We want to build a driverless tracked field robot that tows its own petrol rotary mower between crop rows. The buyers are agricultural colleges and growers' clubs, about 25 robots a year. Their workshops have a saw, a drill, a lathe and a welder, and they want to mend it themselves. It's a middle-priced machine: cost matters, but it mustn't feel cheap.

It lives in a shed bay 2 m wide, 3.3 m long and 1.7 m high, mower on, and weighs under 700 kg complete. Keep 250 mm clear under the chassis and the average ground pressure below 35 kPa. Our chargers are 48 V. Give it 10 kW of drive power, at least 6 km/h, four hours' mowing per charge and a full recharge in twelve hours. It has to climb 15° slopes and stay put there with the power off. It should take our 50.8 mm square hitch shanks with 15.9 mm pins, and now and then pull 3,500 N on one. Our other tools clamp to a bar 177.8 mm high and 101.6 mm deep. That bar must carry 1,000 N, and people will put 900 N of gear on top of the robot.

The strips between the rows are 650 mm wide. Cut at least 400 mm of that, at heights from about 70 to 90 mm. The mower should follow dips of 40 mm, rises of 200 mm and 10° of side tilt by itself. Students will be standing around, so the robot must see what's ahead, anyone must be able to stop everything from either side or by radio, and the blade mustn't throw stones at them. It works outdoors in rain, dust and mud.

## Design

**What the ground and the tool ask for**

I call the mower's end the front, although it trails at work. For load cases I take the full 700 kg. On 15° that is 700 × 9.81 × sin 15° = 1.8 kN, plus about 0.7 kN to roll on soil. The hitch pull of 3.5 kN is the harder case.

With the toolbar and the top fully loaded, the robot weighs 6,867 + 1,900 = 8,767 N, and 35 kPa then needs 0.250 m² of belt. Two belts 180 mm wide, flat on the ground for 734 mm from first roller to rear idler, give 0.264 m², or 33 kPa. At 152 mm wide they would press with 39 kPa.

A tool on the bar tries to tip the robot over its first road rollers: 1,000 N × 0.597 m = 597 N m. The 32 battery cells, 125 kg, lie 0.436 m behind that line and give back 535 N m. The motors, with their reducers and brakes, go to the far end and add roughly 500 N m, so I need no ballast on the level.

**Keeping the drives out of the dirt**

Two motors, one per track, steer by their difference in speed. A single motor would need a steering gearbox. Each is a bought 5 kW, 48 V brushless motor standing upright on a 20:1 worm reducer, with a spring-applied brake below.

That stack decides where the sprocket goes. The brake's cover ends 200 mm below the sprocket's axis. A sprocket at ground level would have its axis at 137 mm, which puts the brake underground, and 250 mm of clearance asks for an axis at 450 mm or more. I set it at 525 mm, so the belt runs in a raised loop.

An in-line planetary gearbox would waste less heat. I take the worm because it is a standard industrial unit that a college can replace, and its hollow output simply slides over the shaft.

- Torque: 13.6 N m × 20 × 0.85 = 230 N m rated, 385 N m peak.
- Pull: the belt's pitch radius is 114.6 mm, so each track pulls 2.0 kN rated and 3.36 kN at peak.
- Speed: 3,500 rpm / 20 × 0.72 m = 126 m/min, or about 7.5 km/h.
- Holding: 16 N m × 20 / 0.1146 m = 2.8 kN per brake. Together they hold three times the slope's pull.

With both strands at peak tension, the belt loads the sprocket with 5.7 kN. That must not hang on the reducer, so the shaft has its own housing with two 6208 bearings. The outer one carries 5.7 × 104 / 57 = 10.4 kN, against a static rating near 19 kN. Housing and reducer share a 12 mm S355 plate, stiffened by a box-section post.

**Belt and rollers**

Rollers and idlers are pairs of HDPE discs on either side of a narrow tube, with the belt's guide horns running between them. They are turned from rod and pressed onto knurled aluminium hubs with sealed bearings, so a lathe can replace any of them.

The front idler tensions the belt. At peak torque it feels 2 × 3.36 × cos 15° = 6.5 kN. A stack of disc springs behind it is caged at 6.8 kN, so drive torque alone doesn't move it, but a stone in the belt does.

The wheels run on a band 152 mm wide inside the belt. Beyond it the belt is 2 mm thinner, so no wheel bears on its edges.

The belts run 12 mm from the fenders' inner cheeks. The screws that hold the fenders to their stays have their heads on the belt's side, 7 mm clear of it, because their ends would come within 1 mm.

**Frame, body and rack**

At 25 a year, nothing justifies moulds or dies. The frame is sawn square tube, drilled in jigs, MIG-welded and painted. A folded-plate chassis would be harder for the buyers to repair. The 63.5 mm size follows from the hitch: with a 5.6 mm wall it becomes a receiver with a 52.3 mm bore for the 50.8 mm shank, and it butts squarely onto the rest of the frame.

A quarter of 700 kg on one end of a cross tube, 358 mm out from the rail, gives 1,717 N × 0.358 m / 13,980 mm³ = 44 MPa. Doubled for jolts it is still far below 235. The hitch pull bends the rear tube with 3,500 × 0.73 / 4 = 639 N m, or 46 MPa.

Braces keep the tracks upright. Half of 700 kg pushing sideways on one belt, 3,434 N at the ground, turns the track about its flange bolts, 368 mm up. Its two braces pass 101 mm from those bolts and take 3,434 × 368 / (2 × 101) = 6.3 kN each, 28 MPa where they are drilled. The cross tubes get another 45 MPa, and I estimate that the belt moves 2 mm sideways, most of it from their bending. A steeper brace would hardly change that, so the braces run at 25° and stay out of the crop.

The body is 1.2 mm stainless sheet, laser-cut, folded and TIG-welded, because thin painted steel would rust from its first scratch. The tube rack over it plugs into two receivers and two sockets. It carries gear on top and the toolbar in front.

The price is the lid. Only 21 mm separates it from the rack, so it cannot hinge. It is freed by five thumb screws, lifted 19 mm and slid out rearward.

**A mower that floats**

A mower bolted rigidly to the bar would scalp every rise. A single trailing arm would tip the deck with it on every rise. Three links with 340 mm between their pivots, one above and two below, keep it upright. The mower stands on its own two rollers and swivels 15° each way on a bushed pin.

The frame is mostly 31.75 mm tube on a folded 2.5 mm deck. Four hangers with rows of holes set the cut. A bought 163 cc vertical-shaft engine turns a 457 mm blade, whose tips run at 86 m/s. Skirts, a ramp and a baffle therefore enclose it on all sides, with the skirts and baffle ending 12 mm below the cutting plane.

**Power, wiring and stopping**

Sixteen pairs of 200 Ah iron phosphate cells give 51.2 V × 400 Ah = 20.5 kWh. Each row is clamped by a plate and four jack screws. Charging at 40 A takes 10 hours.

The controllers sit on finned heat sinks in the rear wall, so their heat goes straight outdoors. Motor leads are 25 mm² and leave through glands right beside the motors. The battery's own leads are 70 mm².

A stop button on each fender and a radio stop act on one safety relay. It drops the contactors, the track brakes and the solenoid that lets the engine run. On the vehicle board, what a stop cuts has its own kind of two-pin plug, so a swapped lead cannot put a brake outside the stop chain. A lidar 330 mm above the ground looks ahead and meets the soil 4.7 m out. A camera and two satellite antennas guide the robot.

**Building and mending it**

1. Each track unit is built on the bench and bolted on with four M12 bolts and two braces.
2. Body and fenders follow. Then the belts are levered on with the tensioners slack.
3. Battery, power panel, controllers and electronics tray come next.
4. Rack, toolbar, linkage and mower go on, and the lid last.

The mower's lead unplugs at the body. Blade and engine bolts come out downward.

**Check against the brief**

- Shed bay: met. 1.70 m wide, 2.91 m long, 1.46 m high to the whip aerials.
- Mass under 700 kg: to be weighed. I budgeted 550 kg, but the parts add up to nearer 613.
- Clearance 250 mm: met, with 256 mm under the track braces right beside the belts and 303 mm under the lidar. At 35° the braces would come down to 246 mm.
- Ground pressure: met, 26 kPa for the robot alone at 700 kg, and 8,767 N / (2 × 0.18 m × 0.734 m) = 33 kPa with the bar and the top fully loaded as well.
- 48 V, 10 kW, 6 km/h: met, with two 5 kW motors and 7.5 km/h, but with only about ten minutes of 10 kW. Whether that is enough is to be asked of the buyers; if not, the reducers must be larger or cooled.
- Slope: met by torque, 2.5 of the rated 4.0 kN, and brakes. Grip is to be tested, and tipping with a fully loaded bar worked out from the centre of gravity first.
- Hitch fit: met, 50.8 in 52.3 mm and 15.9 in 16.25 mm. Pull of 3,500 N: met by torque, for short pulls only. Rated pull is 4.0 kN, which leaves 0.5 kN of the 0.7 kN that rolling takes, so the pull calls on the peak. Whether the belts grip well enough for it is to be tested.
- Toolbar 1,000 N: met. With the load at the bar's end, one front upright takes 1,158 N × 139 mm / 4,025 mm³ = 40 MPa where it is drilled, and the front rail 1,158 N × 517 mm / 13,980 mm³ = 43 MPa, against 235. Top load 900 N: met, 24 MPa even if one rail takes it all.
- Strip and cut: met. The mower is 554 mm wide, cuts 457 mm, and is set at 65, 81 or 97 mm. The tracks run outside the rows beside it, which leaves 665 − 325 = 340 mm for each row; the buyers must confirm that width.
- Following the ground: met, except for rises at the highest cut: 53 mm down and 233 mm up at the lowest cut, 85 and 201 mm at the highest, and 15° sideways. The 201 mm isn't sure: 0.5 mm of error where the upper link's 84 mm tail meets the toolbar takes 2 mm, so the tail must be shortened.
- Four hours: to be tested. Using 90% of the charge allows a 4.6 kW average, and I estimate 1.7 kW a side in field work.
- Recharge: met with a charger that gives 40 A, 10 hours. Twelve hours need 34 A; I have yet to learn whether the buyers' chargers give that and suit these cells.
- Stopping: provided for from both sides and by radio. Blade run-down, obstacle detection and stone throwing are to be tested. Stones could leave under the skirts, 53 to 85 mm above the ground; if they do, flaps must be added.
- Weather: gaskets, glands and sealed bearings; to be tested. So is whether mud packs in the 12 mm between belts and fenders.
- Mending: met for frames and wheels with saw, drill, lathe and welder. Folded sheet and sprockets need stocked spares.
- Price: not costed, which must be done before release.

The weak spots are my own trades. The worm reducers' heat limits rated torque at top speed to an estimated ten minutes. The mower has no powered lift: for travel it is driven onto a block and held up with a spare hitch pin. And reaching the battery means unplugging the aerials and camera on the lid and lifting off the electronics tray.

design.py (build123d, millimetres) builds the pieces and their assembly, and ends with product, the parts list, where each made piece names the folder of its shop programs. Its other words: bodies: what moves as one, the first standing still; joins: how the copies of a body hold; joints: a tree, each at 0 in the pose drawn; stops: copies that meet at the end of a range; loops: pins that close a linkage; couples: gears, screws, belts and cables; order: each copy with the way it comes from, and how far; show: about six seconds of the product at work; in_place: wound, tied or threaded where it sits; carries: the load of its use; yearly: how many are made in a year; spec: the ratings, loads, sizes and flows of such a product; drives: what moves each axis; tools: tool points with their payload; harnesses: wires and cables with their ends, holds and runs, cut to length. Part 1 of 6:

FILE: design.py
"""Tracked field robot with a rack, a toolbar and a petrol rotary mower.

The tool end (-y) is called the front, +x the left side. At work the robot drives toward +y and the mower trails.
"""

import math

from build123d import *


def polar(radius, angle):
    return radius * math.cos(math.radians(angle)), radius * math.sin(math.radians(angle))


def ring(diameter, count, start=0):
    """Spots evenly spaced on a bolt circle."""
    return [polar(diameter / 2, start + 360 * k / count) for k in range(count)]


def corners(x, y):
    return [(x, y), (x, -y), (-x, y), (-x, -y)]


# Stock
FRAME, TUBE, WALL = 63.5, 50.8, 3  # square tubes
CORNER = 1.5  # outer corner radius of a tube, in walls
PLATE, HEAVY_PLATE = 6, 8
SEAM, BEND_RELIEF = 0.2, 1  # at a welded sheet corner each edge, and each bend, stands back so far
EDGE_BREAK = 0.25  # chamfer on the cut edges that a hand meets, dressed at the bench
WELD_PLAY = 0.25  # of a bar in the hole that it is welded into
PRESS_FIT, SHRINK_FIT, PLASTIC_FIT, SLIP_FIT = 0.02, 0.04, 0.1, 0.04  # on the diameter
RELIEF = 4  # undercut between a thread and its shoulder
POST_DRAIN, POST_DRAIN_Z = 8, 10  # in the back wall of an upright tube that is open at the top, just above its weld
FLAT_SEAL, FLAT_SEAL_FREE = 1.2, 1.5  # rubber washers and gaskets, fitted and free
CRANK_THREAD = 9.525  # 3/8-24 UNF
CLEAR = {3: 3.4, 4: 4.5, 5: 5.5, 6: 6.6, 8: 9, 10: 11, 12: 13, 16: 16.5}  # clearance holes
PITCH = {3: 0.5, 4: 0.7, 5: 0.8, 6: 1, 8: 1.25, CRANK_THREAD: 1.058, 10: 1.5, 12: 1.75, 16: 2}
FLATS = {4: 7, 5: 8, 6: 10, 8: 13, CRANK_THREAD: 14.3, 12: 18, 16: 24}
BOLT_HEAD = {5: 3.5, 6: 4, 8: 5.3, CRANK_THREAD: 6, 12: 7.5}
NUT = {4: 3.2, 5: 4.7, 6: 5.2, 8: 6.8, 12: 10.8, 16: 14.8}
SLEEVE = {6: 13, 8: 16, 12: 22}  # tubes welded in where a bolt would crush a hollow section
NUT_FLANGE = {6: 14.2, 8: 17.9, 12: 26, 16: 34.5}
WASHER = {6: (6.4, 12, 1.6), 10: (10.5, 20, 2), 12: (13, 24, 2.5), 16: (17, 30, 3)}  # bore, outside, thickness
CLINCH = {4: (5.4, 7.9, 2), 5: (6.4, 8.7, 2), 6: (8.7, 11, 4)}  # hole, body, height
SIDES = {"left": 1, "right": -1}
BOTH = tuple(SIDES.values())
UP, DOWN, AHEAD, BACK, ACROSS = (0, 0, 1), (0, 0, -1), (0, -1, 0), (0, 1, 0), (1, 0, 0)
STAND = (Align.CENTER, Align.CENTER, Align.MIN)

# Chassis
FRAME_TOP = 400
FRAME_Z, FRAME_BOTTOM = FRAME_TOP - FRAME / 2, FRAME_TOP - FRAME
TRACK_X = 755  # middle of each track
CROSS_Y = (-310, 370)
CROSS_HALF = TRACK_X - FRAME / 2 - HEAVY_PLATE
END_Y = (-468, 668)  # end tubes
BEARER_Y, STUB_Y, STUB_LENGTH = -75, 436, 70  # under the battery's bolts
RAIL_X = 365
RAIL_SPANS = {"front": (END_Y[0], CROSS_Y[0]), "middle": CROSS_Y, "rear": (CROSS_Y[1], END_Y[1])}
FLOOR_BOLT_X = 270
FLANGE_LENGTH, FLANGE_BOLT = 150, 55  # bolted end plates of cross tubes and rack rails
GUSSET_X, GUSSET_LOW = (532, 673), 255
GUSSET_Y = -22  # from the middle of its cross tube
BRACE_BOLT, BRACE_ANGLE, BRACE_WIDTH = (631, 300), 25, 50  # 256 above the ground at the belt's inner edge
STAY_BOLT_X, STAY_BOLT_Y = (545, 590), 5
LUG_X, LUG_Z, LUG_RADIUS, LUG_FOOT = 468, 448, 31, 346
LUG_SLEEVE = (20, 3.5)  # diameter, wall
RECEIVER_LENGTH, RECEIVER_WALL, PIN_SETBACK = 150, 5.6, 63.5  # SAE J684 receiver for a 50.8 square shank; 1.5 of play for the pull of the welds
PIN_D, PIN_HOLE, PIN_CLIP = 15.9, 16.25, 3  # 5/8 inch hitch pin and the wire of its clip
MOUTH_Y = (END_Y[0] - FRAME / 2 - RECEIVER_LENGTH, END_Y[1] + FRAME / 2 + RECEIVER_LENGTH)
SOCKET_PAD, SOCKET_TOP, SOCKET_CLAMP = 16, 512, 16  # pad thickness; mouth

# Rack
RACK_WALL = 2
RACK_Y = (-720, 7)
RACK_REAR_X = RAIL_X + FRAME + SOCKET_PAD
RACK_TOP, RACK_FOOT, RACK_REAR_FOOT, LOW_BAR_Z = 1091, 320, 380, 425
RACK_Z = RACK_TOP - TUBE / 2
TOP_RAIL_X = 312
TOOLBAR_Z, TOOLBAR_BOLT = 652, 55

# Track units; wheels as (y, z, radius)
BELT_WIDTH, CARCASS, LUG_HEIGHT, BELT_PITCH = 180, 16, 14, 60
BELT_BAND, BELT_EDGE = 152, 2  # the band inside on which the wheels run; the edges beyond it are so much thinner
BELT_WINDOW = (24, 30)  # across, along
HORN_X, HORN_HEIGHT = (13, 30), 22
ROLLER_R, ROLLER_Y, ROLLER_PITCH, ROLLERS = 60, -262, 145, 5
FRONT_IDLER = (-605, 250, 150)
REAR_IDLER = (472, 115, 85)
CARRIER = (-90, 530, ROLLER_R)
ROAD_ROLLERS = [(ROLLER_Y + k * ROLLER_PITCH, CARCASS + LUG_HEIGHT + ROLLER_R, ROLLER_R) for k in range(ROLLERS)]
TEETH, TOOTH_HEIGHT, TOOTH_WIDTH, SPROCKET_T = 12, 20, (27, 12), 12  # tooth width at root and tip
SPROCKET = (612, 525, round(TEETH * BELT_PITCH / math.tau - CARCASS / 2, 1))
SPROCKET_WINDOWS = (152, 6, 34)  # circle, count, diameter
TOP_BEAM_Y, LOW_BEAM_Y = (-400, 515), (CROSS_Y[0] - TUBE / 2, 502)
LOW_BEAM_HEIGHT, LOW_BEAM_Z = 76.2, 107
LOW_BEAM_TOP = LOW_BEAM_Z + LOW_BEAM_HEIGHT / 2
LOW_BEAM_RAKE = 30  # the front end leans back from the horns of the rising belt
POST_Y = (CROSS_Y[0], sum(CROSS_Y) / 2, CROSS_Y[1])
FENDER_BRACKET_Y, FENDER_BRACKET_T = -15, 3
WHEEL_X, WHEEL_WIDTH, WHEEL_DISH = 33, 37, 3  # inner face from the track's middle
WHEEL_HUB, WHEEL_HUB_FLANGE = 62, 68  # the flange takes the push of the belt's horns
KNURL = 0.35  # crests on the hub: 0.8 of grip in all, of which 40 K of warmth takes 0.4
WHEEL_BEARING, WHEEL_RACE, WHEEL_FIT = (25, 52, 20.6), 33.6, 0.04  # 3205, two rows; still 0.015 tight when 40 K warm
WHEEL_BALLS, BEARING_PLAY = (39, 7, (5.8, 14.8)), 0.05  # pitch circle, ball and rows
WHEEL_SEAT, WHEEL_CLIP = 8, (55, 2.15)  # bearing's depth; DIN 472 groove
AXLE_D, AXLE_HALF = 30, 86

# Tensioner
TAKE_UP = (-25, 40)  # of the slot: kept for a stretched belt; slackening for a belt change
SLIDER, SLIDER_WALL, SLIDER_SPAN = 44.45, 2, (-27, 213)  # the span from the axle
GUIDE_LENGTH, GUIDE_WALL = 210, 2.8  # telescoping tube, its inner seam removed
PLUNGER_D, SEAT_T = 40, 8
# Caged at 6.8 kN, above the 6.5 kN that the belt puts on the idler at peak torque; 9.7 kN after 9 of recoil, flat after 17
SPRING_DISC, SPRING_DISCS, SPRING_FITTED, SPRING_FREE = (20.4, 40, 2.5), 38, 112, 131  # a disc's bore, outside and thickness
SPRING_START = AXLE_D / 2 + SEAT_T
TENSION_NUT_LENGTH, TENSION_THREAD, TENSION_BORE = 45, 24, 17
PEG_AT, PEG_SEAT, PEG_SPOT, PEG_SLOT, RECOIL = 35, 18.5, 14, 13.5, 18  # the discs go flat before a slot's end meets its peg
PEG_Y = SPRING_START + SPRING_FITTED + PEG_AT
TENSION_ROD, TENSION_ROD_END, LOCK_NUT_TURNS = 275, -232, 2

# Track drive, in x from the robot's middle
MOTOR_X, WORM_OFFSET, RATIO = 560, 90, 20
MOTOR_Y = SPROCKET[0] + WORM_OFFSET
REDUCER_HALF, REDUCER_REACH, REDUCER_BORE, REDUCER_BOLTS = 65, 103, 35, ring(130, 4, 45)
REDUCER_TOP, REDUCER_FLANGE, REDUCER_FOOT = 208, 15, -115  # from the output axis
MOTOR_D, MOTOR_HEIGHT, MOTOR_FINS, MOTOR_SHAFT = 206, 124, 48, 22
MOTOR_SENSOR, MOTOR_LEADS = (52, 0, MOTOR_HEIGHT + 5), [(MOTOR_D / 2 + 2, y, 14) for y in (17, 0, -17)]  # where the leads leave
MOTOR_SPIGOT, MOTOR_BOLTS = 110, ring(145, 4, 45)
MOTOR_Z = SPROCKET[1] + REDUCER_TOP
BRAKE_D, BRAKE_LENGTH, BRAKE_SHAFT, BRAKE_BOLTS = 128, 57.4, 20, ring(112, 3, 90)
BRAKE_COVER, BRAKE_COVER_WALL, BRAKE_COVER_RIM, BRAKE_COVER_BOLTS = (138, 84), 2.5, (146, 6), ring(156, 4, 45)
BRAKE_GLAND_PAD, BRAKE_DRAIN, BRAKE_DRAINS = (66.5, 69.3), 4, ring(126, 2)  # the pad's inner and outer face from the axis
BRAKE_LEAD, BRAKE_GAP = (0, -36, 69), 0.3  # where the lead leaves; the air gap of the released brake
DRIVE_PLATE_X, DRIVE_PLATE_T, DRIVE_PLATE_R = MOTOR_X + REDUCER_HALF, 12, 85
DRIVE_ARM_Y = TOP_BEAM_Y[1] - FRAME / 2
DRIVE_POST_TOP = 595
HOUSING_X = DRIVE_PLATE_X + DRIVE_PLATE_T  # the sizes below run from here
HOUSING_FLANGE, HOUSING_D, HOUSING_LENGTH, HOUSING_PILOT = (156, 12), 96, 90, (95, 4)
DRIVE_BEARING, DRIVE_RACE, DRIVE_BALLS, DRIVE_BEARING_AT = (40, 80, 18), 53, (60, 12, (9,)), (5, 62)  # 6208
SHAFT_FIT, HOUSING_PLAY = 0.01, 0.02  # k6 in the rings that turn, H7 round those that stand
BEARING_SPACER = (40.3, 48.3, DRIVE_BEARING_AT[1] - DRIVE_BEARING_AT[0] - DRIVE_BEARING[2])
SEAL, SEAL_LEAD_IN = (50, 80, 8), (46.4, 30)  # DIN 3760; the cone's small end and its angle, over which the lip goes on
SHAFT_SPAN, SHAFT_CLIP = (-145, 178), (37.5, 1.85)  # DIN 471 groove
HUB_SPAN, HUB_BOSS, HUB_FLANGE, WEED_GUARD, HUB_BOLTS = (94, 179), 64, 112, (99, 8), ring(86, 6, 30)
SPROCKET_AT = TRACK_X - HOUSING_X - SPROCKET_T / 2
END_WASHER, SHAFT_THREAD = (56, 6), (12, 26)
# Keys to DIN 6885: (width, height, length), shaft diameter, depth in the shaft, place along it
HUB_KEY = ((12, 8, 80), DRIVE_BEARING[0], 5, 136)  # 94 MPa on its flank at peak torque, were the hub not shrunk on as well
REDUCER_KEY = ((10, 8, 110), REDUCER_BORE, 5, MOTOR_X - HOUSING_X)
MOTOR_KEY = ((6, 6, 32), MOTOR_SHAFT, 3.5, -28)
BRAKE_KEY = ((6, 6, 18), BRAKE_SHAFT, 3.5, 19)
KEY_PLAY = 0.3  # over a key's back

# Body; sizes on the inner face of the sheet
SKIN, SKIN_BEND, LID_BEND = 1.2, 1.5, 6
BRACKET_T, BRACKET_BEND = 2, 2.5
BODY_Y, BODY_HALF = (-560, 36, 712), (374, 409)  # nose, crease and tail; half width at the nose and from the crease on
FLOOR_Z, SOFFIT_Z, WALL_TOP = FRAME_TOP + SKIN, 806, 825
PANEL_Y, RETURN = -520, 18
GASKET, GASKET_FREE, GASKET_Z = 3, 4.2, (810, 825)
LID_LIP, LID_EAVE, LID_TOP, LID_HALF, LID_Y = 808, 832, 1018, 208, (-17, 405)
LID_SCREW_Z, LID_SCREW_Y, LID_SCREW_X = 817.5, 330, 330
LID_SLOPE = math.degrees(math.atan2(LID_TOP - LID_EAVE, BODY_Y[2] + SKIN + GASKET - LID_Y[1]))  # the rear one; places on it are x, and up from the eave
LID_KNOB = (20, 14)
HANDLE, HANDLE_AT = (120, 36, 10), (120, 160)  # between its feet, height, bar
HATCH, HATCH_AT, HATCH_LAP = (352, 220), (-166, 585), 20
HATCH_SCREWS = [(x * (HATCH[0] - HATCH_LAP) / 6, y * (HATCH[1] - HATCH_LAP) / 2) for x, y in (*corners(3, 1), *corners(1, 1), (3, 0), (-3, 0))]  # those between the corners
VENT, VENT_AT, VENT_SCREWS = (180, 130, 18), ((250, 574), (0, 730)), corners(80, 55)
FAN = (80, 20)  # in the rear vent
PANEL_LAMP, KEY_SWITCH = ((0, 778), 16), ((0, 744), 19)  # place, hole
CHARGE_AT, SPEAKER_AT, TOOL_SOCKET_AT, TOOL_POWER_AT = (123, 761), (242, 753), (72, 468), (284, 460)
CHARGE_SCREWS, SPEAKER_SCREWS, TOOL_SOCKET_SCREWS = ring(56, 2), ring(70, 2), ring(42, 2)
ISOLATOR_AT, ISOLATOR_SCREWS = (-230, 730), ring(56, 2)  # in the right wall
GLAND = {12: (15, 22), 16: (19, 25), 20: (24, 28)}  # across flats, height
PHASE_GLANDS = [(y, MOTOR_Z + 14) for y in (564, 592, 620)]
SIDE_GLANDS = {"hall": (596, 783), "beacon": (575, 705), "floodlight": (605, 705), "brake": (520, 705)}
STOP_GLAND = (-250, 470)

# Fenders; their underside as (y, z)
FENDER_X, FENDER_T, FENDER_BEND = (650, 850), 2.5, 3
FENDER_LINE = ((-780, 400), (-130, 638), (780, 700))
CHEEK_FOOT, CHEEK_NOTCH = 403, (440, 622)
CHEEK_TIP = (-775, 387)  # the cheek runs out in a stub, not a point
STAY_X, STAY_TOP, STAY_Y, STAY_FLANGE, STAY_SCREW_Z = 520, 565, -24, 48, (450, 520)
FENDER_BRACKET_Z, FENDER_BRACKET_SCREW = (345, 416, 462), 446
STOP_BOX, STOP_BOX_AT, STOP_BOX_SCREWS = (102, 70, 58), (TRACK_X, 55), ring(76, 2)  # places: x, and along the top from its bend
BEACON_AT, BEACON_SCREWS = (810, 818), ring(50, 2)
FLOOD, FLOOD_AT, FLOOD_RISE, FLOOD_SCREWS = (96, 46, 74), (769, 894), 87, [(27, 0), (50, 0)]
FLOOD_T = 5  # its bracket

# Aerials and sensors
SENSOR_T, SENSOR_BEND = 4, 4  # sheet of bridge and shelf
BRIDGE_HALF, BRIDGE_Y, BRIDGE_TOP, BRIDGE_FOOT = 140, (205, 392), 1089, 36
BRIDGE_SCREWS = [(side * (BRIDGE_HALF + 24), y) for side in BOTH for y in (230, 370)]
MAST_AT, MAST_D, MAST_HEIGHT, MAST_FOOT, MAST_STUD = (0, 250), 25, 140, 28, (15.875, 2.309, 16)  # 5/8-11 UNC survey stud: diameter, pitch, length
MAST_WASHER = (17, 50, 3)
WHIP_AT, WHIP_HEIGHT = [(side * 110, 350) for side in BOTH], 374
CAMERA_AT, CAMERA_SCREWS = (0, 368), ring(24, 2)
RECEIVER_LEAD_AT = (0, 286)
GROMMET = (5.5, 10, 14, 2)  # bore, hole, rim and its thickness
# The lidar hangs under its shelf and scans from 330 above the ground, which the beam meets 4.7 m ahead
SHELF_X, SHELF_HALF, SHELF_Z, SHELF_DEPTH, SHELF_SPOT, LIDAR_TILT = -130, 50, (400, 455), 106, 70, 4
SHELF_SCREWS, LIDAR_SCREWS, LIDAR_GLAND = [(x, z + 434) for x, z in corners(38, 11)], ring(44, 2), (-240, 430)
# The heading mast stands on the lid's rear slope and comes off with it
HEADING_AT, HEADING_BRACKET, HEADING_REACH, HEADING_GLAND = (-250, 25), (70, 85, 95), 65, (-170, 75)  # the bracket's width, foot and arm
HEADING_SCREWS = [(x, y - 48) for x, y in corners(24, 24)]

# Toolbar and parallel linkage
TOOLBAR, TOOLBAR_WALL, TOOLBAR_PAD = (960, 101.6, 177.8), 4.8, 12  # 7 x 4 inch tube
TOOLBAR_BACK = RACK_Y[0] - TUBE / 2 - TOOLBAR_PAD
TOOLBAR_FACE = TOOLBAR_BACK - TOOLBAR[1]
CLAMP_X, CLAMP_BOLT = 55, 96  # 20 N m on each bolt grips the toolbar with 12 kN and doesn't bend the straps
HEAD_GAP, HEAD_HALF, HEAD_Z = 41, 80, (520, 828)
PIVOT_Y, PIVOT_Z = -900, (595, 797)
LINK, LINK_DROOP, LINK_DROP, LINK_SWING = 340, 7, -15, 35  # drop and swing from the droop
UPPER_LINK, UPPER_LINK_WALL, LOWER_LINK, LOWER_LINK_X = 38.1, 4.8, (10, 45), 101
LINK_BUSH = (16, 18, 11, 24, 1)  # bore, seat, length, flange, its thickness
STOP_REACH, STOP_SLEEVE = 50, 22  # the stop along the link; it catches the mower 53 below level ground
CARRY_LIFT = 24  # driven onto a block, the mower is held up there by a spare hitch pin
UP_ANGLE = math.radians(LINK_SWING - LINK_DROOP)
LINK_TAIL = (PIVOT_Z[1] - TOOLBAR_Z - TOOLBAR[2] / 2 - UPPER_LINK / 2 * math.cos(UP_ANGLE)) / math.sin(UP_ANGLE)  # meets the toolbar at full lift
LINK_PIN_D, SLEEVE_BORE, RUNNING_PLAY = 30, 12.2, 0.08
POST_PIVOT = (PIVOT_Y - polar(LINK, LINK_DROOP)[0], PIVOT_Z[0] - polar(LINK, LINK_DROOP)[1])  # the lower one
POST_T, POST_CORNER, POST_SPAN, POST_HEAD, POST_NOTCH = 5, 22, (-56, 40), 22, 50  # from the pivots
POST_FOOT_T = 12
YOKE_X, YOKE_CHEEK, YOKE_ROD, YOKE_ROD_Z = 88, (60, 70), 10, (25, 46)
STRUT, STRUT_Y, STRUT_DROP = 10, -21, 130

# Mower
SWIVEL_Z, SWIVEL_SWING, SWIVEL_SLEEVE, SWIVEL_Y = 348, 15, (50, 90), -1295
SWIVEL_BUSH, SWIVEL_WASHER, SWIVEL_STUB, SWIVEL_COLLAR = (30, 34, 26, 42, 2), (17, 40, 6), 28, 36
HOOP_BAR, HOOP_Y = 38.1, -1321
TONGUE_HALF = (SWIVEL_SLEEVE[0] / 2 * math.cos(math.radians(SWIVEL_SWING)) - HOOP_BAR / 2) / math.sin(math.radians(SWIVEL_SWING))  # the swivel's stop
MOWER_TUBE, MOWER_WALL, MOWER_HALF, MOWER_SPAN = 31.75, 2.5, 270, (-2052, -1300)
MOWER_X = MOWER_HALF - MOWER_TUBE / 2
DIAGONAL_ANGLE = 30  # the saw's steepest mitre
DECK_TOP, DECK_FOOT, DECK_T, DECK_BEND, DECK_SPAN = 160, 85, 2.5, 3, (-1995, -1175)
RAMP_ANGLE, RAMP_Z = 30, (55, 140)  # the end that leads in work, and the skids' toes, lift the mower over a log or a step
BAFFLE_SETBACK, BAFFLE_GAP = 35, 0.5  # inside the deck's trailing edge; weld gap to each skirt
MOWER_ROLLER, ROLLER_WALL, ROLLER_Z, LEG_FOOT = (55, 456), 3, 60, 70
SKID, SKID_FOOT = (150, 108, 3), 42
HANGER, HANGER_BOLT_Z, HANGER_STEP, HANGER_HOLES = (30, 5), 98, 16, 4  # three settings: the blade cuts at 65, 81 or 97
ROLLER_BEARING, ROLLER_RACE, ROLLER_CAP, ROLLER_AXLE = (12, 28, 8), 17.1, (3, 16), 15  # 6001; cap's rim and spigot
ROLLER_SEAT, ROLLER_THREAD, ROLLER_SPACER = 50, (6, 14), (12.2, 16, 2)
LEG_Y, HANGER_X = MOWER_SPAN[0] + MOWER_TUBE / 2, MOWER_HALF - MOWER_TUBE - HANGER[1]
MOWER_ROLLERS = {"trailing roller": LEG_Y, "leading roller": -1404}
HANGER_BOLTS = (HANGER_BOLT_Z, HANGER_BOLT_Z + HANGER_STEP)
LEVEL_LIFT = LINK_DROOP - math.degrees(math.asin((polar(LINK, LINK_DROOP)[1] + ROLLER_Z - MOWER_ROLLER[0] / 2) / LINK))  # the rollers on level ground
ENGINE_Y, ENGINE_BOLTS = -1690, ring(203, 3, 90)  # SAE J609 vertical-shaft mounting
CRANK, CRANK_SHOULDER, CRANK_END = 22.22, 15, 58  # below the mounting face
BLADE_KEY = ((4.76, 4.76, 28), CRANK, 2.65, 36)  # 3/16 inch square, for the 7/8 inch shaft
BLADE_BOSS, BOSS_FLANGE, BLADE_BOLTS = 40, (82, 10), ring(60, 2, 90)
BLADE, BLADE_EDGE, BLADE_BEVEL, BLADE_LAND = (55, 457, 4), 110, 30, 0.3
BLADE_WING, BLADE_WASHER = (22, 35), (10, 38, 3)  # width and slope of a lift wing; cupped washer, pressed flat
# Flywheel brake: its lever is set by hand and held off by the solenoid; let go, it shorts the ignition and stops the blade in 3 s
BRAKE_LEVER, BRAKE_LEVER_AT = (20, 4, 172), (-40, 120)  # width, thickness, top
SOLENOID, SOLENOID_AT, SOLENOID_SCREWS, SOLENOID_PLUNGER = (36, 60, 40), (BRAKE_LEVER_AT[0], 190), ring(40, 2, 90), (12, 6)  # plunger and its neck

# Battery: 32 cells, two in parallel and sixteen in series
CELL, CELL_POST, CELLS_IN_ROW, CELL_FRONT = (174, 54, 200), (123, 16, 7), 8, -45  # posts: apart, diameter, height; the pack lies over the middle of the tracks
CELL_ROWS = {-267: 1, -89: -1, 89: 1, 267: -1}  # x, and the side on which each row's two ends lie
CELL_PAD, CELL_GAP, LINER_T = (170, 196, 1.5), 1, 0.5  # foam between the cells lets each swell in its place; liners part each row from the case
CELL_PITCH, ROW_LENGTH = CELL[1] + CELL_GAP, CELLS_IN_ROW * (CELL[1] + CELL_GAP) - CELL_GAP
CELL_Y, CELL_REAR = [CELL_FRONT + CELL[1] / 2 + k * CELL_PITCH for k in range(CELLS_IN_ROW)], CELL_FRONT + ROW_LENGTH
END_X = [x + side * CELL_POST[0] / 2 for x, side in CELL_ROWS.items()]
MAT_T, CASE_HALF, CASE_Y, CASE_TOP, CASE_FLANGE = 2, 357, (-125, 452), 650, 24
BULKHEAD_T, BULKHEAD_HEIGHT, BULKHEAD_Y = 6, 190, (CELL_FRONT - LINER_T, 412)  # their inner faces; the partitions tie them together
PRESSURE_PLATE, JACK_SCREW = (172, 8, 198), 20
JACKS = [(row + x, CELL[2] / 2 + z) for row in CELL_ROWS for x, z in corners(55, 55)]  # 0.9 N m on each clamps a row with 3 kN
RETAINER, RETAINER_X, RETAINER_THREAD = (16, 42), (sum(END_X[:2]) / 2, sum(END_X[2:]) / 2), (6, 22)
CASE_FLOOR = FLOOR_Z + MAT_T + BRACKET_T
CELL_FOOT, CELL_TOP = CASE_FLOOR + LINER_T, CASE_FLOOR + LINER_T + CELL[2]
CASE_SCREWS = [(side * (CASE_HALF + 15), y) for side in BOTH for y in (-105, 145, 395)]
BUSBAR_WIDTH, BUSBAR_T, TERMINAL_Y, LUG_T = 26, 3, CELL_FRONT - 2, 2
POST_SLOT = (10, 7.5)  # takes up the scatter of the cells' thickness
BUSBAR_Z = CELL_TOP + CELL_POST[2]
RETAINER_Y, RETAINER_Z = (CASE_Y[0], BULKHEAD_Y[1]), CELL_TOP + RETAINER[1] / 2
POLE_GLANDS, MANAGER_GLANDS = [(END_X[0], 623), (END_X[-1], 623)], [(-275, 604), (-305, 604), (325, 604)]
MANAGER_Z, TAP_FUSE, THERMISTOR = 510, (14, 7, 4), (8, 20, 4)
TAP_ROWS = {"Right": 0, "Middle": 2, "Left": 3}  # each loom of cell taps lies on a row, and has a thermistor there

# Power panel, heat sinks and electronics tray
PILLAR, PILLARS = (16, 173), [(side * 300, y) for side in BOTH for y in (-415, -200)]
PILLAR_THREAD, POWER_PANEL_T, POWER_HALF, POWER_Y = (6, 15), 8, 315, (-482, -158)
POWER_Z = FLOOR_Z + PILLAR[1] + POWER_PANEL_T
STUD_SEAT, STUD, LONG_STUD = 33, 14, 22
FUSE_AT, FUSE_STUDS, FUSE_SCREWS = (END_X[0], -270), ring(80, 2, 90), ring(40, 2, 90)
BRANCH_FUSE = (22, 19, 10)  # sits on a stud, under its cable's lug
CURRENT_SENSOR, CURRENT_SENSOR_AT, CURRENT_SENSOR_SCREWS = (52, 20, 64), (END_X[-1], -171), ring(36, 2)
CURRENT_SENSOR_PORTS = {"signal": (12, 0, "Micro-Fit 2x2")}
CONTROLLER, CONTROLLER_AT, CONTROLLER_SCREWS = (180, 190, 50), (220, 630), corners(75, 80)  # on the rear wall: x, z
CONTROLLER_FEED, CONTROLLER_SEATS = {"plus": (30, -80), "minus": (-30, -80)}, (18, 56)  # heights of feed and phase studs
PHASE_STUDS = [(0, y) for y in (-11, 17, 45)]
CONTROLLER_PORTS = {"hall": (0, 80, "M8 6"), "can": (50, -40, "M8 3"), "precharge": (-50, -40, "Superseal 2")}
SINK, SINK_FINS, FIN_PITCH, FIN = (240, 340, 8), 16, 15, (3.4, 2.6, 45)  # 0.57 m2 in the open air: a controller's 175 W warm it by 30 to 50 K
SINK_WINDOW, SINK_SCREWS = (186, 230), [*corners(105, 135), *corners(105, 45), (0, 135), (0, -135)]
FEED_X, PRECHARGE_X, LANE_Y = {"plus": (150, -90), "minus": (90, -150)}, (50, -50), (-105, 110, 400)  # lanes on the battery's lid, and their ties
CONTACTOR_Y, CONTACTOR_SEAT, CONTACTOR_STUDS, CONTACTOR_SCREWS = -310, 62, ring(28, 2, 90), ring(68, 2)
MINUS_BAR_Y, MINUS_BAR_STUDS, MINUS_BAR_SCREWS = -238, [END_X[-1], *FEED_X["minus"], -30], [(-110, 0), (150, 0)]
PLUS_BAR_Y, PLUS_BAR_STUDS = CONTACTOR_Y + CONTACTOR_STUDS[1][1], (-145, 30)
SUPPLY_STUDS = {"plus": (15, 22), "minus": (-45, 22)}
MOUNT_HEIGHT = 20
TRAY_Z = CASE_TOP + BRACKET_T + MOUNT_HEIGHT
TRAY_HALF, TRAY_Y, TRAY_MOUNTS = 330, (140, 420), [(side * 305, y) for side in BOTH for y in (168, 392)]
TRAY_LIP, TRAY_TIES = 24, (110, 200, 300)
BOARD, BOARD_AT, BOARD_HOLES, BOARD_LIFT = (200, 120, 1.6), (0, 280), [(x, y) for x in (-95, 0, 95) for y in (-55, 55)] + [(-95, 0), (95, 0)], 8
# The board's headers: place, and the net on each pin
CAN_PINS = ("CANH", "CANL", "GND")
HEADERS = {
    "supply": ((16, -48), ("VIN", "GND")), "safety": ((85, -24), ("+24V", "GND", "SAFE", "KEY", "RETURN", "GND")),
    "key": ((82, -46), ("+24V", "KEY", "SAFE", "DRIVE")), "lamp": ((67, -48), ("KEY", "GND")), "tool": ((52, -44), ("SAFE", "TOOL")),
    "left coil": ((-16, -48), ("DRIVE", "COIL")), "right coil": ((-32, -48), ("DRIVE", "COIL")), "relays": ((-50, -48), ("DRIVE", "PRECHARGE", "KEY", "GND")),
    "tool can": ((35, -48), CAN_PINS), "battery can": ((-76, -48), CAN_PINS), "computer can": ((-86, -24), CAN_PINS),
    **{f"{name} {load}": ((side * x, 48), nets) for name, side in SIDES.items()
       for load, x, nets in (("brake", 80, ("DRIVE", "BRAKE")), ("beacon", 64, ("+24V", "BEACON")), ("floodlight", 48, ("+24V", "FLOOD")), ("can", 18, CAN_PINS))},
}
# Bought boxes: size, place, and sockets on the top face as (x, y, plug)
BOXES = {
    "Computer": ((150, 120, 55), (-205, 225), {"power": (-60, -45, "Micro-Fit 2x1"), "can": (55, -45, "M8 3"), "audio": (0, -45, "jack"), "fan": (62, 0, "Micro-Fit 2x1"), "lan": (-55, 45, "RJ45"),
                                               "out": (-30, 45, "Micro-Fit 2x1"), "gnss": (0, 45, "M8 4"), "camera": (28, 45, "M8 5"), "heading": (56, 45, "USB-A")}),
    "Router": ((110, 80, 30), (-205, 360), {"lan": (-38, 20, "RJ45"), "power": (-14, 20, "Micro-Fit 2x1"), "lidar": (12, 20, "RJ45"), "aerial": (42, -10, "SMA")}),
    "Safety relay": ((110, 90, 50), (205, 225), {"left stop": (35, -28, "M12 4"), "right stop": (-5, -28, "M12 4"), "board": (-35, 20, "Micro-Fit 2x3"), "aerial": (20, 30, "SMA")}),
    "Heading receiver": ((90, 60, 28), (205, 360), {"usb": (-25, 0, "USB-C"), "aerial": (20, 15, "SMA")}),
    "Supply unit": ((170, 76, 36), (15, -420), {"left": (68, -22, "Micro-Fit 2x1"), "right": (-68, -22, "Micro-Fit 2x1"), "24": (44, -22, "Mini-Fit 2x1"), "12": (-44, -22, "Mini-Fit 2x1"), "charge": (0, -22, "XT90"),
                                                "protection": (-15, 22, "Micro-Fit 2x2"), "relays": (45, 22, "Micro-Fit 2x2")}),
    "Converter 24 V": ((74, 110, 36), (165, -415), {"in": (0, -40, "Mini-Fit 2x1"), "out": (0, 40, "Mini-Fit 2x1")}),
    "Converter 12 V": ((74, 110, 36), (-135, -415), {"in": (0, -40, "Mini-Fit 2x1"), "out": (0, 40, "Micro-Fit 2x1")}),
    "Battery manager": ((220, 100, 28), (0, 0), {}),
}
TRAY_BOXES, PANEL_BOXES = list(BOXES)[:4], list(BOXES)[4:7]

TIE_MOUNT = (28, 5)


# Features


def outline(points, radius=0):
    """A sketch through the points, its corners rounded."""
    area = sum(a[0] * b[1] - a[1] * b[0] for a, b in zip(points, [*points[1:], points[0]]))
    with BuildSketch() as sketch:
        Polygon(*(points if area > 0 else points[::-1]), align=None)
        if radius:
            fillet(sketch.vertices(), radius)
    return sketch.sketch


def tube_section(width, height=None, wall=WALL):
    with BuildSketch() as section:
        RectangleRounded(width, height or width, CORNER * wall)
        RectangleRounded(width - 2 * wall, (height or width) - 2 * wall, (CORNER - 1) * wall, mode=Mode.SUBTRACT)
    return section.sketch


def half_section(points):
    """The sketch of a turned piece, from (radius, z) points."""
    return Plane.XZ * outline(points)


def holes(plane, diameter, spots=((0, 0),), depth=None):
    """Holes square to the plane: right through, or to a depth."""
    with Locations(*[plane.location * Pos(*spot) for spot in spots]):
        Hole(diameter / 2, depth)


def block(xs, ys, zs, radius=0, edge=0, mode=Mode.ADD):
    """A block between limits; radius rounds its upright corners, edge its top."""
    with BuildPart(mode=Mode.PRIVATE) as lump:
        with Locations((sum(xs) / 2, sum(ys) / 2, sum(zs) / 2)):
            Box(xs[1] - xs[0], ys[1] - ys[0], zs[1] - zs[0])
        if radius:
            fillet(lump.edges().filter_by(Axis.Z), radius)
        if edge:
            fillet(lump.edges().group_by(Axis.Z)[-1], edge)
    add(lump.part, mode=mode)


def boss(diameter, start, end, spots=((0, 0),), plane=Plane.XY, mode=Mode.ADD):
    """Round bosses square to the plane."""
    with Locations(*[plane.location * Pos(*spot, start) for spot in spots]):
        Cylinder(diameter / 2, end - start, align=STAND, mode=mode)


def hexagon(flats, start, end):
    """A hexagon with chamfered corners."""
    tip, lead = flats / math.sqrt(3), 0.06 * flats
    with BuildPart(mode=Mode.PRIVATE) as head:
        with BuildSketch(Plane.XY.offset(start)):
            RegularPolygon(tip, 6)
        extrude(amount=end - start)
        revolve(half_section([(0, start), (tip + lead, start), (tip + lead, end - 2 * lead), (0.48 * flats, end), (0, end)]), Axis.Z, mode=Mode.INTERSECT)
    add(head.part)


def break_edges(faces, size=EDGE_BREAK):
    """Chamfers the cut edges round a plate's faces or a tube's ends."""
    if size:
        chamfer(faces.edges(), size)


def fold(panels, thickness, radius, broken=0):
    """Sheet metal. Each panel is a flat polygon on one face of the sheet, the metal lying on the side from which the first
    runs anticlockwise. Each further panel is a flange: its first edge lies on an edge of an earlier panel and is bent there.
    Other edges that two panels share are corner seams. Broken is the chamfer on both sides of the blank's outline."""
    panels = [[Vector(point) for point in panel] for panel in panels]
    rims = lambda panel: list(zip(panel, panel[1:] + panel[:1]))
    normal = lambda panel: sum((a.cross(b) for a, b in rims(panel)), Vector()).normalized()
    lies_on = lambda point, a, b: (point - a).length + (b - point).length - (b - a).length < 1e-6
    setbacks, bends = [[0] * len(panel) for panel in panels], []
    for k in range(1, len(panels)):
        parent, rim = next((j, i) for j in range(k) for i, edge in enumerate(rims(panels[j])) if all(lies_on(p, *edge) for p in panels[k][:2]))
        a, b = rims(panels[parent])[rim]
        if (panels[k][1] - panels[k][0]).dot(b - a) > 0:
            panels[k] = panels[k][1::-1] + panels[k][:1:-1]
        along, up, turned_up = (b - a).normalized(), normal(panels[parent]), normal(panels[k])
        angle = math.atan2(up.cross(turned_up).dot(along), up.dot(turned_up))
        setbacks[parent][rim] = setbacks[k][0] = (radius if angle > 0 else radius + thickness) * math.tan(abs(angle) / 2)
        bends.append((parent, rim, k, along, up, angle))
    flats = []
    seams = [[not back and any(lies_on((a + b) / 2, *edge) for other in panels if other is not panel for edge in rims(other)) for (a, b), back in zip(rims(panel), backs)]
             for panel, backs in zip(panels, setbacks)]
    for panel, backs, panel_seams in zip(panels, setbacks, seams):
        lines = []
        for (a, b), back, seam in zip(rims(panel), backs, panel_seams):
            inward = normal(panel).cross(b - a).normalized()
            lines.append((a + inward * (back or SEAM * seam), (b - a).normalized(), inward))
        flats.append([p + way * ((q - p).dot(inward) / way.dot(inward)) for (p, way, _), (q, _, inward) in zip(lines[-1:] + lines, lines)])
    solids = [Solid.extrude(Face(Wire.make_polygon(flat)), normal(flat) * thickness) for flat in flats]
    if broken:
        for k, flat in enumerate(flats):
            middles = [(a + b) / 2 + normal(flat) * lift for (a, b), bent in zip(rims(flat), setbacks[k]) if not bent for lift in (0, thickness)]
            solids[k] = solids[k].chamfer(broken, None, [solids[k].edges().sort_by_distance(middle)[0] for middle in middles])
    for parent, rim, k, along, up, angle in bends:
        (a, b), (d, c) = rims(flats[parent])[rim], flats[k][:2]
        a, b = a + along * max((c - a).dot(along), 0), b + along * min((d - b).dot(along), 0)
        a, b = a + along * BEND_RELIEF * seams[k][1], b - along * BEND_RELIEF * seams[k][-1]
        centre = a - up * radius if angle > 0 else a + up * (radius + thickness)
        edge_face = Face(Wire.make_polygon([a, b, b + up * thickness, a + up * thickness]))
        bend = Solid.revolve(edge_face, abs(math.degrees(angle)), Axis(centre, along * math.copysign(1, angle)))
        solids.append(bend.chamfer(broken, None, bend.edges().filter_by(GeomType.CIRCLE)) if broken else bend)
    add(solids[0].fuse(*solids[1:], tol=2e-3 if broken else 1e-4))


# Standard parts


def shank(d, length):
    revolve(half_section([(0, 0), (d / 2, 0), (d / 2, 0.4 - length), (d / 2 - 0.4, -length), (0, -length)]), Axis.Z)


def make_bolt(d, length):
    """ISO 4017"""
    with BuildPart() as bolt:
        hexagon(FLATS[d], 0, BOLT_HEAD[d])
        shank(d, length)
    return bolt.part


def make_cap_screw(d, length):
    """ISO 4762"""
    with BuildPart() as screw:
        Cylinder(0.75 * d + 0.5, d, align=STAND)
        with BuildSketch(Plane.XY.offset(d)):
            RegularPolygon(0.45 * d, 6)
        extrude(amount=-0.55 * d, mode=Mode.SUBTRACT)
        shank(d, length)
    return screw.part


def make_button_screw(d, length):
    """ISO 7380"""
    with BuildPart() as screw:
        with BuildSketch(Plane.XZ):
            with BuildLine():
                Polyline((0.4 * d, 0.55 * d), (0, 0.55 * d), (0, 0), (0.95 * d, 0), (0.95 * d, 0.08 * d))
                RadiusArc((0.4 * d, 0.55 * d), (0.95 * d, 0.08 * d), 1.1 * d)
            make_face()
        revolve(axis=Axis.Z)
        with BuildSketch(Plane.XY.offset(0.55 * d)):
            RegularPolygon(0.35 * d, 6)
        extrude(amount=-0.4 * d, mode=Mode.SUBTRACT)
        shank(d, length)
    return screw.part


def make_nut(d, nylon=False):
    """ISO 4032, or ISO 7040 with its nylon ring"""
    with BuildPart() as nut:
        hexagon(FLATS[d], 0, NUT[d])
        if nylon:
            with Locations((0, 0, NUT[d])):
                Cone(0.47 * FLATS[d], 0.4 * FLATS[d], 0.3 * d, align=STAND)
        Hole(d / 2)
    return nut.part


def make_flange_nut(d):
    """DIN 6923"""
    with BuildPart() as nut:
        hexagon(FLATS[d], 0.15 * d, d)
        Cylinder(NUT_FLANGE[d] / 2, 0.15 * d, align=STAND)
        chamfer(nut.edges().group_by(Axis.Z)[0], 0.05 * d)
        Hole(d / 2)
    return nut.part


def make_flange_bolt(d, length):
    """DIN 6921"""
    with BuildPart() as bolt:
        hexagon(FLATS[d], 0.15 * d, 1.1 * d)
        Cylinder(NUT_FLANGE[d] / 2, 0.15 * d, align=STAND)
        shank(d, length)
    return bolt.part


def make_ring(bore, outside, width):
    """A washer, a sleeve or a bearing's ring."""
    with BuildPart() as part:
        Cylinder(outside / 2, width, align=STAND)
        Hole(bore / 2)
    return part.part


def ball_tracks(balls, play, mode):
    """The space that a bearing's balls and cages sweep; it keys the two rings together."""
    circle, ball, rows = balls
    for row in rows:
        boss(circle + ball + 2 * play, row - ball / 2 - play, row + ball / 2 + play, mode=mode)


def make_bearing_inner(sizes, race, balls):
    with BuildPart() as inner:
        Cylinder(race / 2, sizes[2], align=STAND)
        ball_tracks(balls, 0, Mode.ADD)
        Hole(sizes[0] / 2)
    return inner.part


def make_bearing_outer(sizes, race, balls):
    with BuildPart() as outer:
        Cylinder(sizes[1] / 2, sizes[2], align=STAND)
        Hole(race / 2 + BEARING_PLAY)
        ball_tracks(balls, BEARING_PLAY, Mode.SUBTRACT)
    return outer.part


def make_circlip(bore, outside, thickness):
    with BuildPart() as clip:
        with BuildSketch():
            Circle(outside / 2)
            Circle(bore / 2, mode=Mode.SUBTRACT)
            Rectangle(outside, bore / 5, align=(Align.MIN, Align.CENTER), mode=Mode.SUBTRACT)
        extrude(amount=thickness)
    return clip.part


def make_bush(bore, outside, length, flange, thickness):
    with BuildPart() as bush:
        boss(flange, 0, thickness)
        boss(outside, thickness - length, 0)
        Hole(bore / 2)
    return bush.part


def make_key(width, height, length):
    """DIN 6885 A, along z, its underside on x = 0"""
    with BuildPart() as key:
        with BuildSketch(Plane.YZ):
            SlotOverall(length, width, rotation=90)
        extrude(amount=height)
    return key.part


def make_clinch_nut(d):
    hole, body, height = CLINCH[d]
    with BuildPart() as nut:
        boss(body, 0, height)
        boss(hole, -0.9, 0)
        Hole(d / 2)
    return nut.part


def make_tube_plug(size, wall):
    with BuildPart() as plug:
        block((-size / 2, size / 2), (-size / 2, size / 2), (0, 3), CORNER * wall, 1.5)
        extrude(tube_section(size - 2 * wall + PLASTIC_FIT, wall=2), -12)  # the ribs that grip the tube are drawn smooth
    return plug.part


# Placing


def facing(point, way, across=None):
    """The place at a point, with the piece's z along way and its x along across."""
    return Plane(point, across or (UP if way[0] else (1, 0, 0)), way).location


def outward(side, x, y, z):
    return facing((side * x, y, z), (side, 0, 0))


def inward(side, x, y, z):
    return facing((side * x, y, z), (-side, 0, 0))


def swung(side, x, y, z):
    """Upright, and turned half round on the right side."""
    return Pos(side * x, y, z) * Rot(0, 0, 90 - 90 * side)


def placed(piece, places):
    return [place * piece for place in places]


# Chassis and rack


def sleeve_holes(plane, d, spots):
    holes(plane, SLEEVE[d] + WELD_PLAY, spots)


def make_frame_sleeve():
    return make_ring(CLEAR[8], SLEEVE[8], FRAME)


def make_beam_sleeve():
    return make_ring(CLEAR[12], SLEEVE[12], FRAME)


def make_rack_sleeve():
    return make_ring(CLEAR[12], SLEEVE[12], TUBE)


def make_cross_tube():
    with BuildPart() as tube:
        extrude(Plane.YZ * tube_section(FRAME), CROSS_HALF, both=True)
        sleeve_holes(Plane.XY, 8, [(side * x, STAY_BOLT_Y) for side in BOTH for x in STAY_BOLT_X])
    return tube.part


def floor_tube(half):
    with BuildPart() as tube:
        extrude(Plane.YZ * tube_section(FRAME), half, both=True)
        break_edges(tube.faces().filter_by(Axis.X))
        sleeve_holes(Plane.XY, 8, [(side * FLOOR_BOLT_X, 0) for side in BOTH])
    return tube.part


def make_end_tube():
    return floor_tube(RAIL_X + FRAME / 2)


def make_bearer():
    return floor_tube(RAIL_X - FRAME / 2)


def make_bearer_stub():
    """Origin: the end on the cross tube."""
    with BuildPart() as stub:
        extrude(Plane.XZ * tube_section(FRAME), -STUB_LENGTH)
        sleeve_holes(Plane.XY, 8, [(0, STUB_Y - CROSS_Y[1] - FRAME / 2)])
    return stub.part


def rail(span):
    with BuildPart() as tube:
        extrude(Plane.XZ * tube_section(FRAME), (span[1] - span[0] - FRAME) / 2, both=True)
        break_edges(tube.faces().filter_by(Axis.Y))
    return tube.part


def make_front_rail():
    return rail(RAIL_SPANS["front"])


def make_middle_rail():
    return rail(RAIL_SPANS["middle"])


def make_rear_rail():
    return rail(RAIL_SPANS["rear"])


def flange_plate(height, thickness):
    with BuildPart() as plate:
        with BuildSketch():
            RectangleRounded(height, FLANGE_LENGTH, 5)
        extrude(amount=thickness)
        holes(Plane.XY, CLEAR[12], [(0, -FLANGE_BOLT), (0, FLANGE_BOLT)])
    return plate.part


def make_track_flange():
    return flange_plate(FRAME, HEAVY_PLATE)


def make_gusset():
    """Origin: its bolt."""
    x, z = BRACE_BOLT
    with BuildPart() as gusset:
        extrude(Plane.XZ * outline([(GUSSET_X[0] - x, FRAME_BOTTOM - z), (GUSSET_X[1] - x, FRAME_BOTTOM - z), (GUSSET_X[1] - x, GUSSET_LOW - z)], 2), PLATE / 2, both=True)
        holes(Plane.XZ, CLEAR[12])
    return gusset.part


def make_lifting_lug():
    with BuildPart() as lug:
        with BuildSketch(Plane.XZ):
            Circle(LUG_RADIUS)
            Rectangle(2 * LUG_RADIUS, LUG_Z - LUG_FOOT, align=(Align.CENTER, Align.MAX))
        extrude(amount=PLATE / 2, both=True)
        holes(Plane.XZ, CLEAR[12])
    return lug.part


def make_lug_sleeve():
    return make_ring(LUG_SLEEVE[0] - 2 * LUG_SLEEVE[1], LUG_SLEEVE[0], FRAME)


def make_receiver():
    """Origin: its mouth."""
    with BuildPart() as receiver:
        extrude(tube_section(FRAME, wall=RECEIVER_WALL), -RECEIVER_LENGTH)
        holes(Plane.YZ, PIN_HOLE, [(0, -PIN_SETBACK)])
    return receiver.part


def make_rack_socket():
    with BuildPart() as socket:
        extrude(tube_section(FRAME, wall=RECEIVER_WALL), -RECEIVER_LENGTH)
        holes(Plane.XZ, CLEAR[12], [(0, -PIN_SETBACK)])
        holes(Plane.YZ.offset(FRAME / 2), CLEAR[12], [(0, -SOCKET_CLAMP)], RECEIVER_WALL + 1)
    return socket.part


def make_socket_pad():
    with BuildPart() as pad:
        Box(SOCKET_PAD, 45, 30)
    return pad.part


def make_hitch_pin():
    """Along z, through a receiver about the origin; the handle is bent toward -x."""
    with BuildPart() as pin:
        with BuildLine(Plane.XZ):
            FilletPolyline((0, -FRAME / 2 - 12), (0, FRAME / 2 + 38), (-36, FRAME / 2 + 68), radius=24)
        with BuildSketch(Plane.XY.offset(-FRAME / 2 - 12)):
            Circle(PIN_D / 2)
        sweep()
        chamfer(pin.edges().sort_by(Axis.Z)[0], 2)
        boss(20, FRAME / 2, FRAME / 2 + 3)  # collar
        holes(Plane.YZ, PIN_CLIP + 0.2, [(0, -FRAME / 2 - 2)])
    return pin.part


def make_pin_clip():
    """An R-clip: its straight leg runs along x through the pin, the other springs over it."""
    hump = (PIN_D + PIN_CLIP) / 2
    with BuildPart() as clip:
        with BuildLine():
            FilletPolyline((-22, 0), (34, 0), (34, 13), (21, 13), (10.5, 4), (4, hump), (-4, hump), (-10.5, 4), (-20, 10), radius=3)
        with BuildSketch(Plane.YZ.offset(-22)):
            Circle(PIN_CLIP / 2)
        sweep()
    return clip.part


def make_front_upright():
    with BuildPart() as upright:
        extrude(tube_section(TUBE, wall=RACK_WALL), RACK_TOP - TUBE - RACK_FOOT)
        break_edges(upright.faces().sort_by(Axis.Z)[0])
        sleeve_holes(Plane.XZ, 12, [(0, TOOLBAR_Z - RACK_FOOT + way * TOOLBAR_BOLT) for way in BOTH])
    return upright.part


def make_rear_upright():
    with BuildPart() as upright:
        extrude(tube_section(TUBE, wall=RACK_WALL), RACK_TOP - TUBE - RACK_REAR_FOOT)
        break_edges(upright.faces().filter_by(Axis.Z))
        holes(Plane.XZ, CLEAR[12], [(0, SOCKET_TOP - PIN_SETBACK - RACK_REAR_FOOT)])
    return upright.part


def rack_bar(upright_x):
    with BuildPart() as bar:
        extrude(Plane.YZ * tube_section(TUBE, wall=RACK_WALL), upright_x + TUBE / 2, both=True)
        sleeve_holes(Plane.XZ, 12, [(side * TOP_RAIL_X + way * FLANGE_BOLT, 0) for side in BOTH for way in BOTH])
    return bar.part


def make_front_bar():
    return rack_bar(RAIL_X)


def make_rear_bar():
    return rack_bar(RACK_REAR_X)


def make_low_bar():
    with BuildPart() as bar:
        extrude(Plane.YZ * tube_section(TUBE, wall=RACK_WALL), RAIL_X - TUBE / 2, both=True)
        break_edges(bar.faces().filter_by(Axis.X))
    return bar.part


def make_rack_shank():
    """50.8 square, for a receiver; tacked to the rack while pinned in the chassis. Origin: the end on the upright."""
    pin = MOUTH_Y[0] + PIN_SETBACK - RACK_Y[0] - TUBE / 2
    with BuildPart() as tube:
        extrude(tube_section(TUBE), pin + 45)
        holes(Plane.YZ, PIN_HOLE, [(0, pin)])
    return tube.part


def make_top_rail():
    with BuildPart() as tube:
        extrude(Plane.XZ * tube_section(TUBE, wall=RACK_WALL), (RACK_Y[1] - RACK_Y[0] - TUBE) / 2 - PLATE, both=True)
    return tube.part


def make_rail_flange():
    return flange_plate(TUBE, PLATE)

# Track units


def belt_path():
    """The belt's pitch line: for each wheel its centre, its radius and the directions in which the wrap starts and ends."""
    wheels = [(y, z, r + CARCASS / 2) for y, z, r in (SPROCKET, CARRIER, FRONT_IDLER, ROAD_ROLLERS[0], REAR_IDLER)]
    leaves = [math.degrees(math.atan2(b[1] - a[1], b[0] - a[0]) - math.acos((a[2] - b[2]) / math.dist(a[:2], b[:2]))) for a, b in zip(wheels, wheels[1:] + wheels)]
    return [(Vector(y, z), r, start, start + (end - start) % 360) for (y, z, r), start, end in zip(wheels, leaves[-1:] + leaves, leaves)]


def belt_line(offset=0):
    wraps = [[centre + Vector(polar(r + offset, angle)) for angle in (start, (start + end) / 2, end)] for centre, r, start, end in belt_path()]
    return [edge for wrap, after in zip(wraps, wraps[1:] + wraps) for edge in (Edge.make_three_point_arc(*wrap), Edge.make_line(wrap[2], after[0]))]


def belt_links(shift):
    """A place on the pitch line for each link, z outward; with no shift they lie on the sprocket's teeth."""
    edges, places = belt_line(), []
    length = sum(edge.length for edge in edges)
    count = round(length / BELT_PITCH)
    first = (360 / TEETH - belt_path()[0][2]) * TEETH * BELT_PITCH / 360
    for k in range(count):
        run = (first + (k + shift) * length / count) % length
        for edge in edges:
            if run <= edge.length:
                point, way = edge @ (run / edge.length), edge % (run / edge.length)
                places.append(Plane((0, point.X, point.Y), (1, 0, 0), (0, way.Y, -way.X)).location)
                break
            run -= edge.length
    return places


def make_track_belt():
    edge, inside = BELT_WIDTH / 2 - 1, BELT_WINDOW[0] / 2 + 2
    with BuildPart() as link:
        tread = [(inside, -16), (36, -16), (46, -24), (edge, -24), (edge, 14), (56, 14), (46, 21), (inside, 21)]
        extrude(Pos(0, 0, 2) * outline(tread), CARCASS / 2 + LUG_HEIGHT - 2, taper=14)
        with BuildSketch(Plane.XY.offset(-CARCASS / 4)), Locations((sum(HORN_X) / 2, 0)):
            Rectangle(HORN_X[1] - HORN_X[0], 34)
        with BuildSketch(Plane.XY.offset(-CARCASS / 2 - HORN_HEIGHT)), Locations((sum(HORN_X) / 2, 0)):
            Rectangle(8, 16)
        loft()
        mirror(about=Plane.YZ)
    with BuildPart() as belt:
        with BuildSketch(Plane.YZ):
            make_face(belt_line(CARCASS / 2))
            make_face(belt_line(BELT_EDGE - CARCASS / 2), mode=Mode.SUBTRACT)
        extrude(amount=BELT_WIDTH / 2, both=True)
        with BuildSketch(Plane.YZ):
            make_face(belt_line())
            make_face(belt_line(-CARCASS / 2), mode=Mode.SUBTRACT)
        extrude(amount=BELT_BAND / 2, both=True)
        with Locations(*belt_links(0.5)):
            add(link.part)
        with Locations(*belt_links(0)):
            Box(*BELT_WINDOW, 2 * CARCASS, mode=Mode.SUBTRACT)
        split(bisect_by=Plane.XY.offset(-0.01))  # lugs flatten where they reach the ground
    return belt.part


def make_top_beam():
    with BuildPart() as beam:
        extrude(Plane.XZ * tube_section(FRAME), TOP_BEAM_Y[0] - TOP_BEAM_Y[1])
        sleeve_holes(Plane.YZ, 12, [(y + way * FLANGE_BOLT - TOP_BEAM_Y[0], 0) for y in (*CROSS_Y, FENDER_BRACKET_Y) for way in BOTH])
    return beam.part


def make_roller_beam():
    with BuildPart() as beam:
        extrude(Plane.XZ * tube_section(TUBE, LOW_BEAM_HEIGHT), LOW_BEAM_Y[0] - LOW_BEAM_Y[1])
        split(bisect_by=Plane((0, 0, LOW_BEAM_HEIGHT / 2), z_dir=(0, *polar(1, LOW_BEAM_RAKE))), keep=Keep.TOP)
        holes(Plane.YZ, AXLE_D + WELD_PLAY, [(y - LOW_BEAM_Y[0], z - LOW_BEAM_Z) for y, z, _ in (*ROAD_ROLLERS, REAR_IDLER)])
    return beam.part


def make_track_post():
    with BuildPart() as post:
        extrude(tube_section(TUBE), FRAME_BOTTOM - LOW_BEAM_TOP)
    return post.part


def make_tension_post():
    with BuildPart() as post:
        add(make_track_post())
        holes(Plane.XZ, 16.25, [(0, FRONT_IDLER[1] - LOW_BEAM_TOP)])
    return post.part


def make_carrier_post():
    """Origin: its axle."""
    with BuildPart() as post:
        extrude(Pos(0, 0, 24) * tube_section(TUBE), FRAME_TOP - CARRIER[1] - 24)
        holes(Plane.YZ, AXLE_D + WELD_PLAY)
        holes(Plane.XZ.offset(-TUBE / 2), POST_DRAIN, [(0, FRAME_TOP - CARRIER[1] + POST_DRAIN_Z)], 2 * WALL)
    return post.part


def make_track_brace():
    """Origin: its bolt."""
    reach = TRACK_X - TUBE / 2 - BRACE_BOLT[0]
    with BuildPart() as brace:
        with BuildSketch(Plane.XZ):
            SlotCenterPoint(polar(reach, -BRACE_ANGLE), (0, 0), BRACE_WIDTH)
        extrude(amount=PLATE / 2, both=True)
        split(bisect_by=Plane.YZ.offset(reach), keep=Keep.BOTTOM)
        holes(Plane.XZ, CLEAR[12])
    return brace.part


def stud_end(d, shoulder, end):
    """Profile of a threaded end with its relief, from the shoulder to the axis."""
    root, relief = d / 2 - 0.75 * PITCH[d], shoulder + RELIEF
    return [(root, shoulder), (root, relief), (d / 2, relief), (d / 2, end - 1.5), (d / 2 - 1.5, end), (0, end)]


def axle_profile():
    shoulder, seat = WHEEL_X + WHEEL_SEAT, (WHEEL_BEARING[0] - SLIP_FIT / 2) / 2
    end = shoulder + WHEEL_BEARING[2] - 1
    return [(0, 0), (AXLE_D / 2, 0), (AXLE_D / 2, shoulder), (seat, shoulder), (seat, end - 1), (seat - 0.5, end), *stud_end(16, end, AXLE_HALF)]


def make_axle():
    with BuildPart() as axle:
        revolve(half_section(axle_profile()), Axis.Z)
        mirror(about=Plane.XY)
    return axle.part


def wheel_rim(radius):
    return [(radius - 2, 0), (radius, 2), (radius, WHEEL_WIDTH - 2), (radius - 2, WHEEL_WIDTH)]


def wheel_bore(radius, dished=False):
    """From the outer face inward: the dish, or a recess for the hub's flange, and the hub's seat."""
    seat, face, recess = WHEEL_HUB / 2, WHEEL_WIDTH - WHEEL_DISH, WHEEL_HUB_FLANGE / 2 + 0.3
    edge, foot = (radius - 12, radius - 12 - WHEEL_DISH) if dished else (recess, recess)
    return [(edge, WHEEL_WIDTH), (foot, face), (seat + 0.8, face), (seat, face - 1.5), (seat, 1.5), (seat + 0.8, 0)]


def wheel(radius, dished=False):
    with BuildPart() as disc:
        revolve(half_section(wheel_rim(radius) + wheel_bore(radius, dished)), Axis.Z)
    return disc.part


def wheel_hub_outside():
    seat, flange, face = (WHEEL_HUB + PLASTIC_FIT) / 2, WHEEL_HUB_FLANGE / 2, WHEEL_WIDTH - WHEEL_DISH
    return [(seat - 0.6, 0), (seat, 2), (seat, face), (flange, face), (flange, WHEEL_WIDTH - 0.5), (flange - 0.5, WHEEL_WIDTH)]


def wheel_hub_bore():
    """From the outer face inward: bearing seat, shoulder and the dirt gap round the axle."""
    seat, gap = (WHEEL_BEARING[1] - WHEEL_FIT) / 2, AXLE_D / 2 + 1
    return [(seat + 0.5, WHEEL_WIDTH), (seat, WHEEL_WIDTH - 1), (seat, WHEEL_SEAT), (seat - 3, WHEEL_SEAT), (seat - 3, WHEEL_SEAT - 2), (gap, WHEEL_SEAT - 2), (gap, 0)]


def make_wheel_hub():
    # Its diamond knurl is drawn smooth
    groove = WHEEL_SEAT + WHEEL_BEARING[2]
    with BuildPart() as hub:
        revolve(half_section(wheel_hub_outside() + wheel_hub_bore()), Axis.Z)
        boss(WHEEL_CLIP[0], groove, groove + WHEEL_CLIP[1], mode=Mode.SUBTRACT)
    return hub.part


def make_road_wheel():
    return wheel(ROLLER_R, dished=True)


def make_rear_idler():
    return wheel(REAR_IDLER[2])


def make_front_idler():
    return wheel(FRONT_IDLER[2])


def peg_slots(start, end):
    """A slot through a tube's top and bottom."""
    with BuildSketch() as slot, Locations((0, (start + end) / 2)):
        SlotCenterToCenter(end - start, PEG_SLOT, rotation=90)
    extrude(slot.sketch, TUBE, both=True, mode=Mode.SUBTRACT)


def guide_slot():
    """The ends of the guide's slot, from the post."""
    return [FRONT_IDLER[0] + PEG_Y - LOW_BEAM_Y[0] + travel for travel in TAKE_UP]


def make_tension_guide():
    with BuildPart() as guide:
        extrude(Plane.XZ * tube_section(TUBE, wall=GUIDE_WALL), GUIDE_LENGTH)
        peg_slots(*guide_slot())
    return guide.part


def make_tension_slider():
    with BuildPart() as slider:
        extrude(Plane.XZ.offset(-SLIDER_SPAN[1]) * tube_section(SLIDER, wall=SLIDER_WALL), SLIDER_SPAN[1] - SLIDER_SPAN[0])
        holes(Plane.YZ, AXLE_D + WELD_PLAY)
        peg_slots(PEG_Y - RECOIL, PEG_Y)
    return slider.part


def make_spring_seat():
    with BuildPart() as seat:
        Cylinder(PLUNGER_D / 2, SEAT_T, align=STAND)
    return seat.part
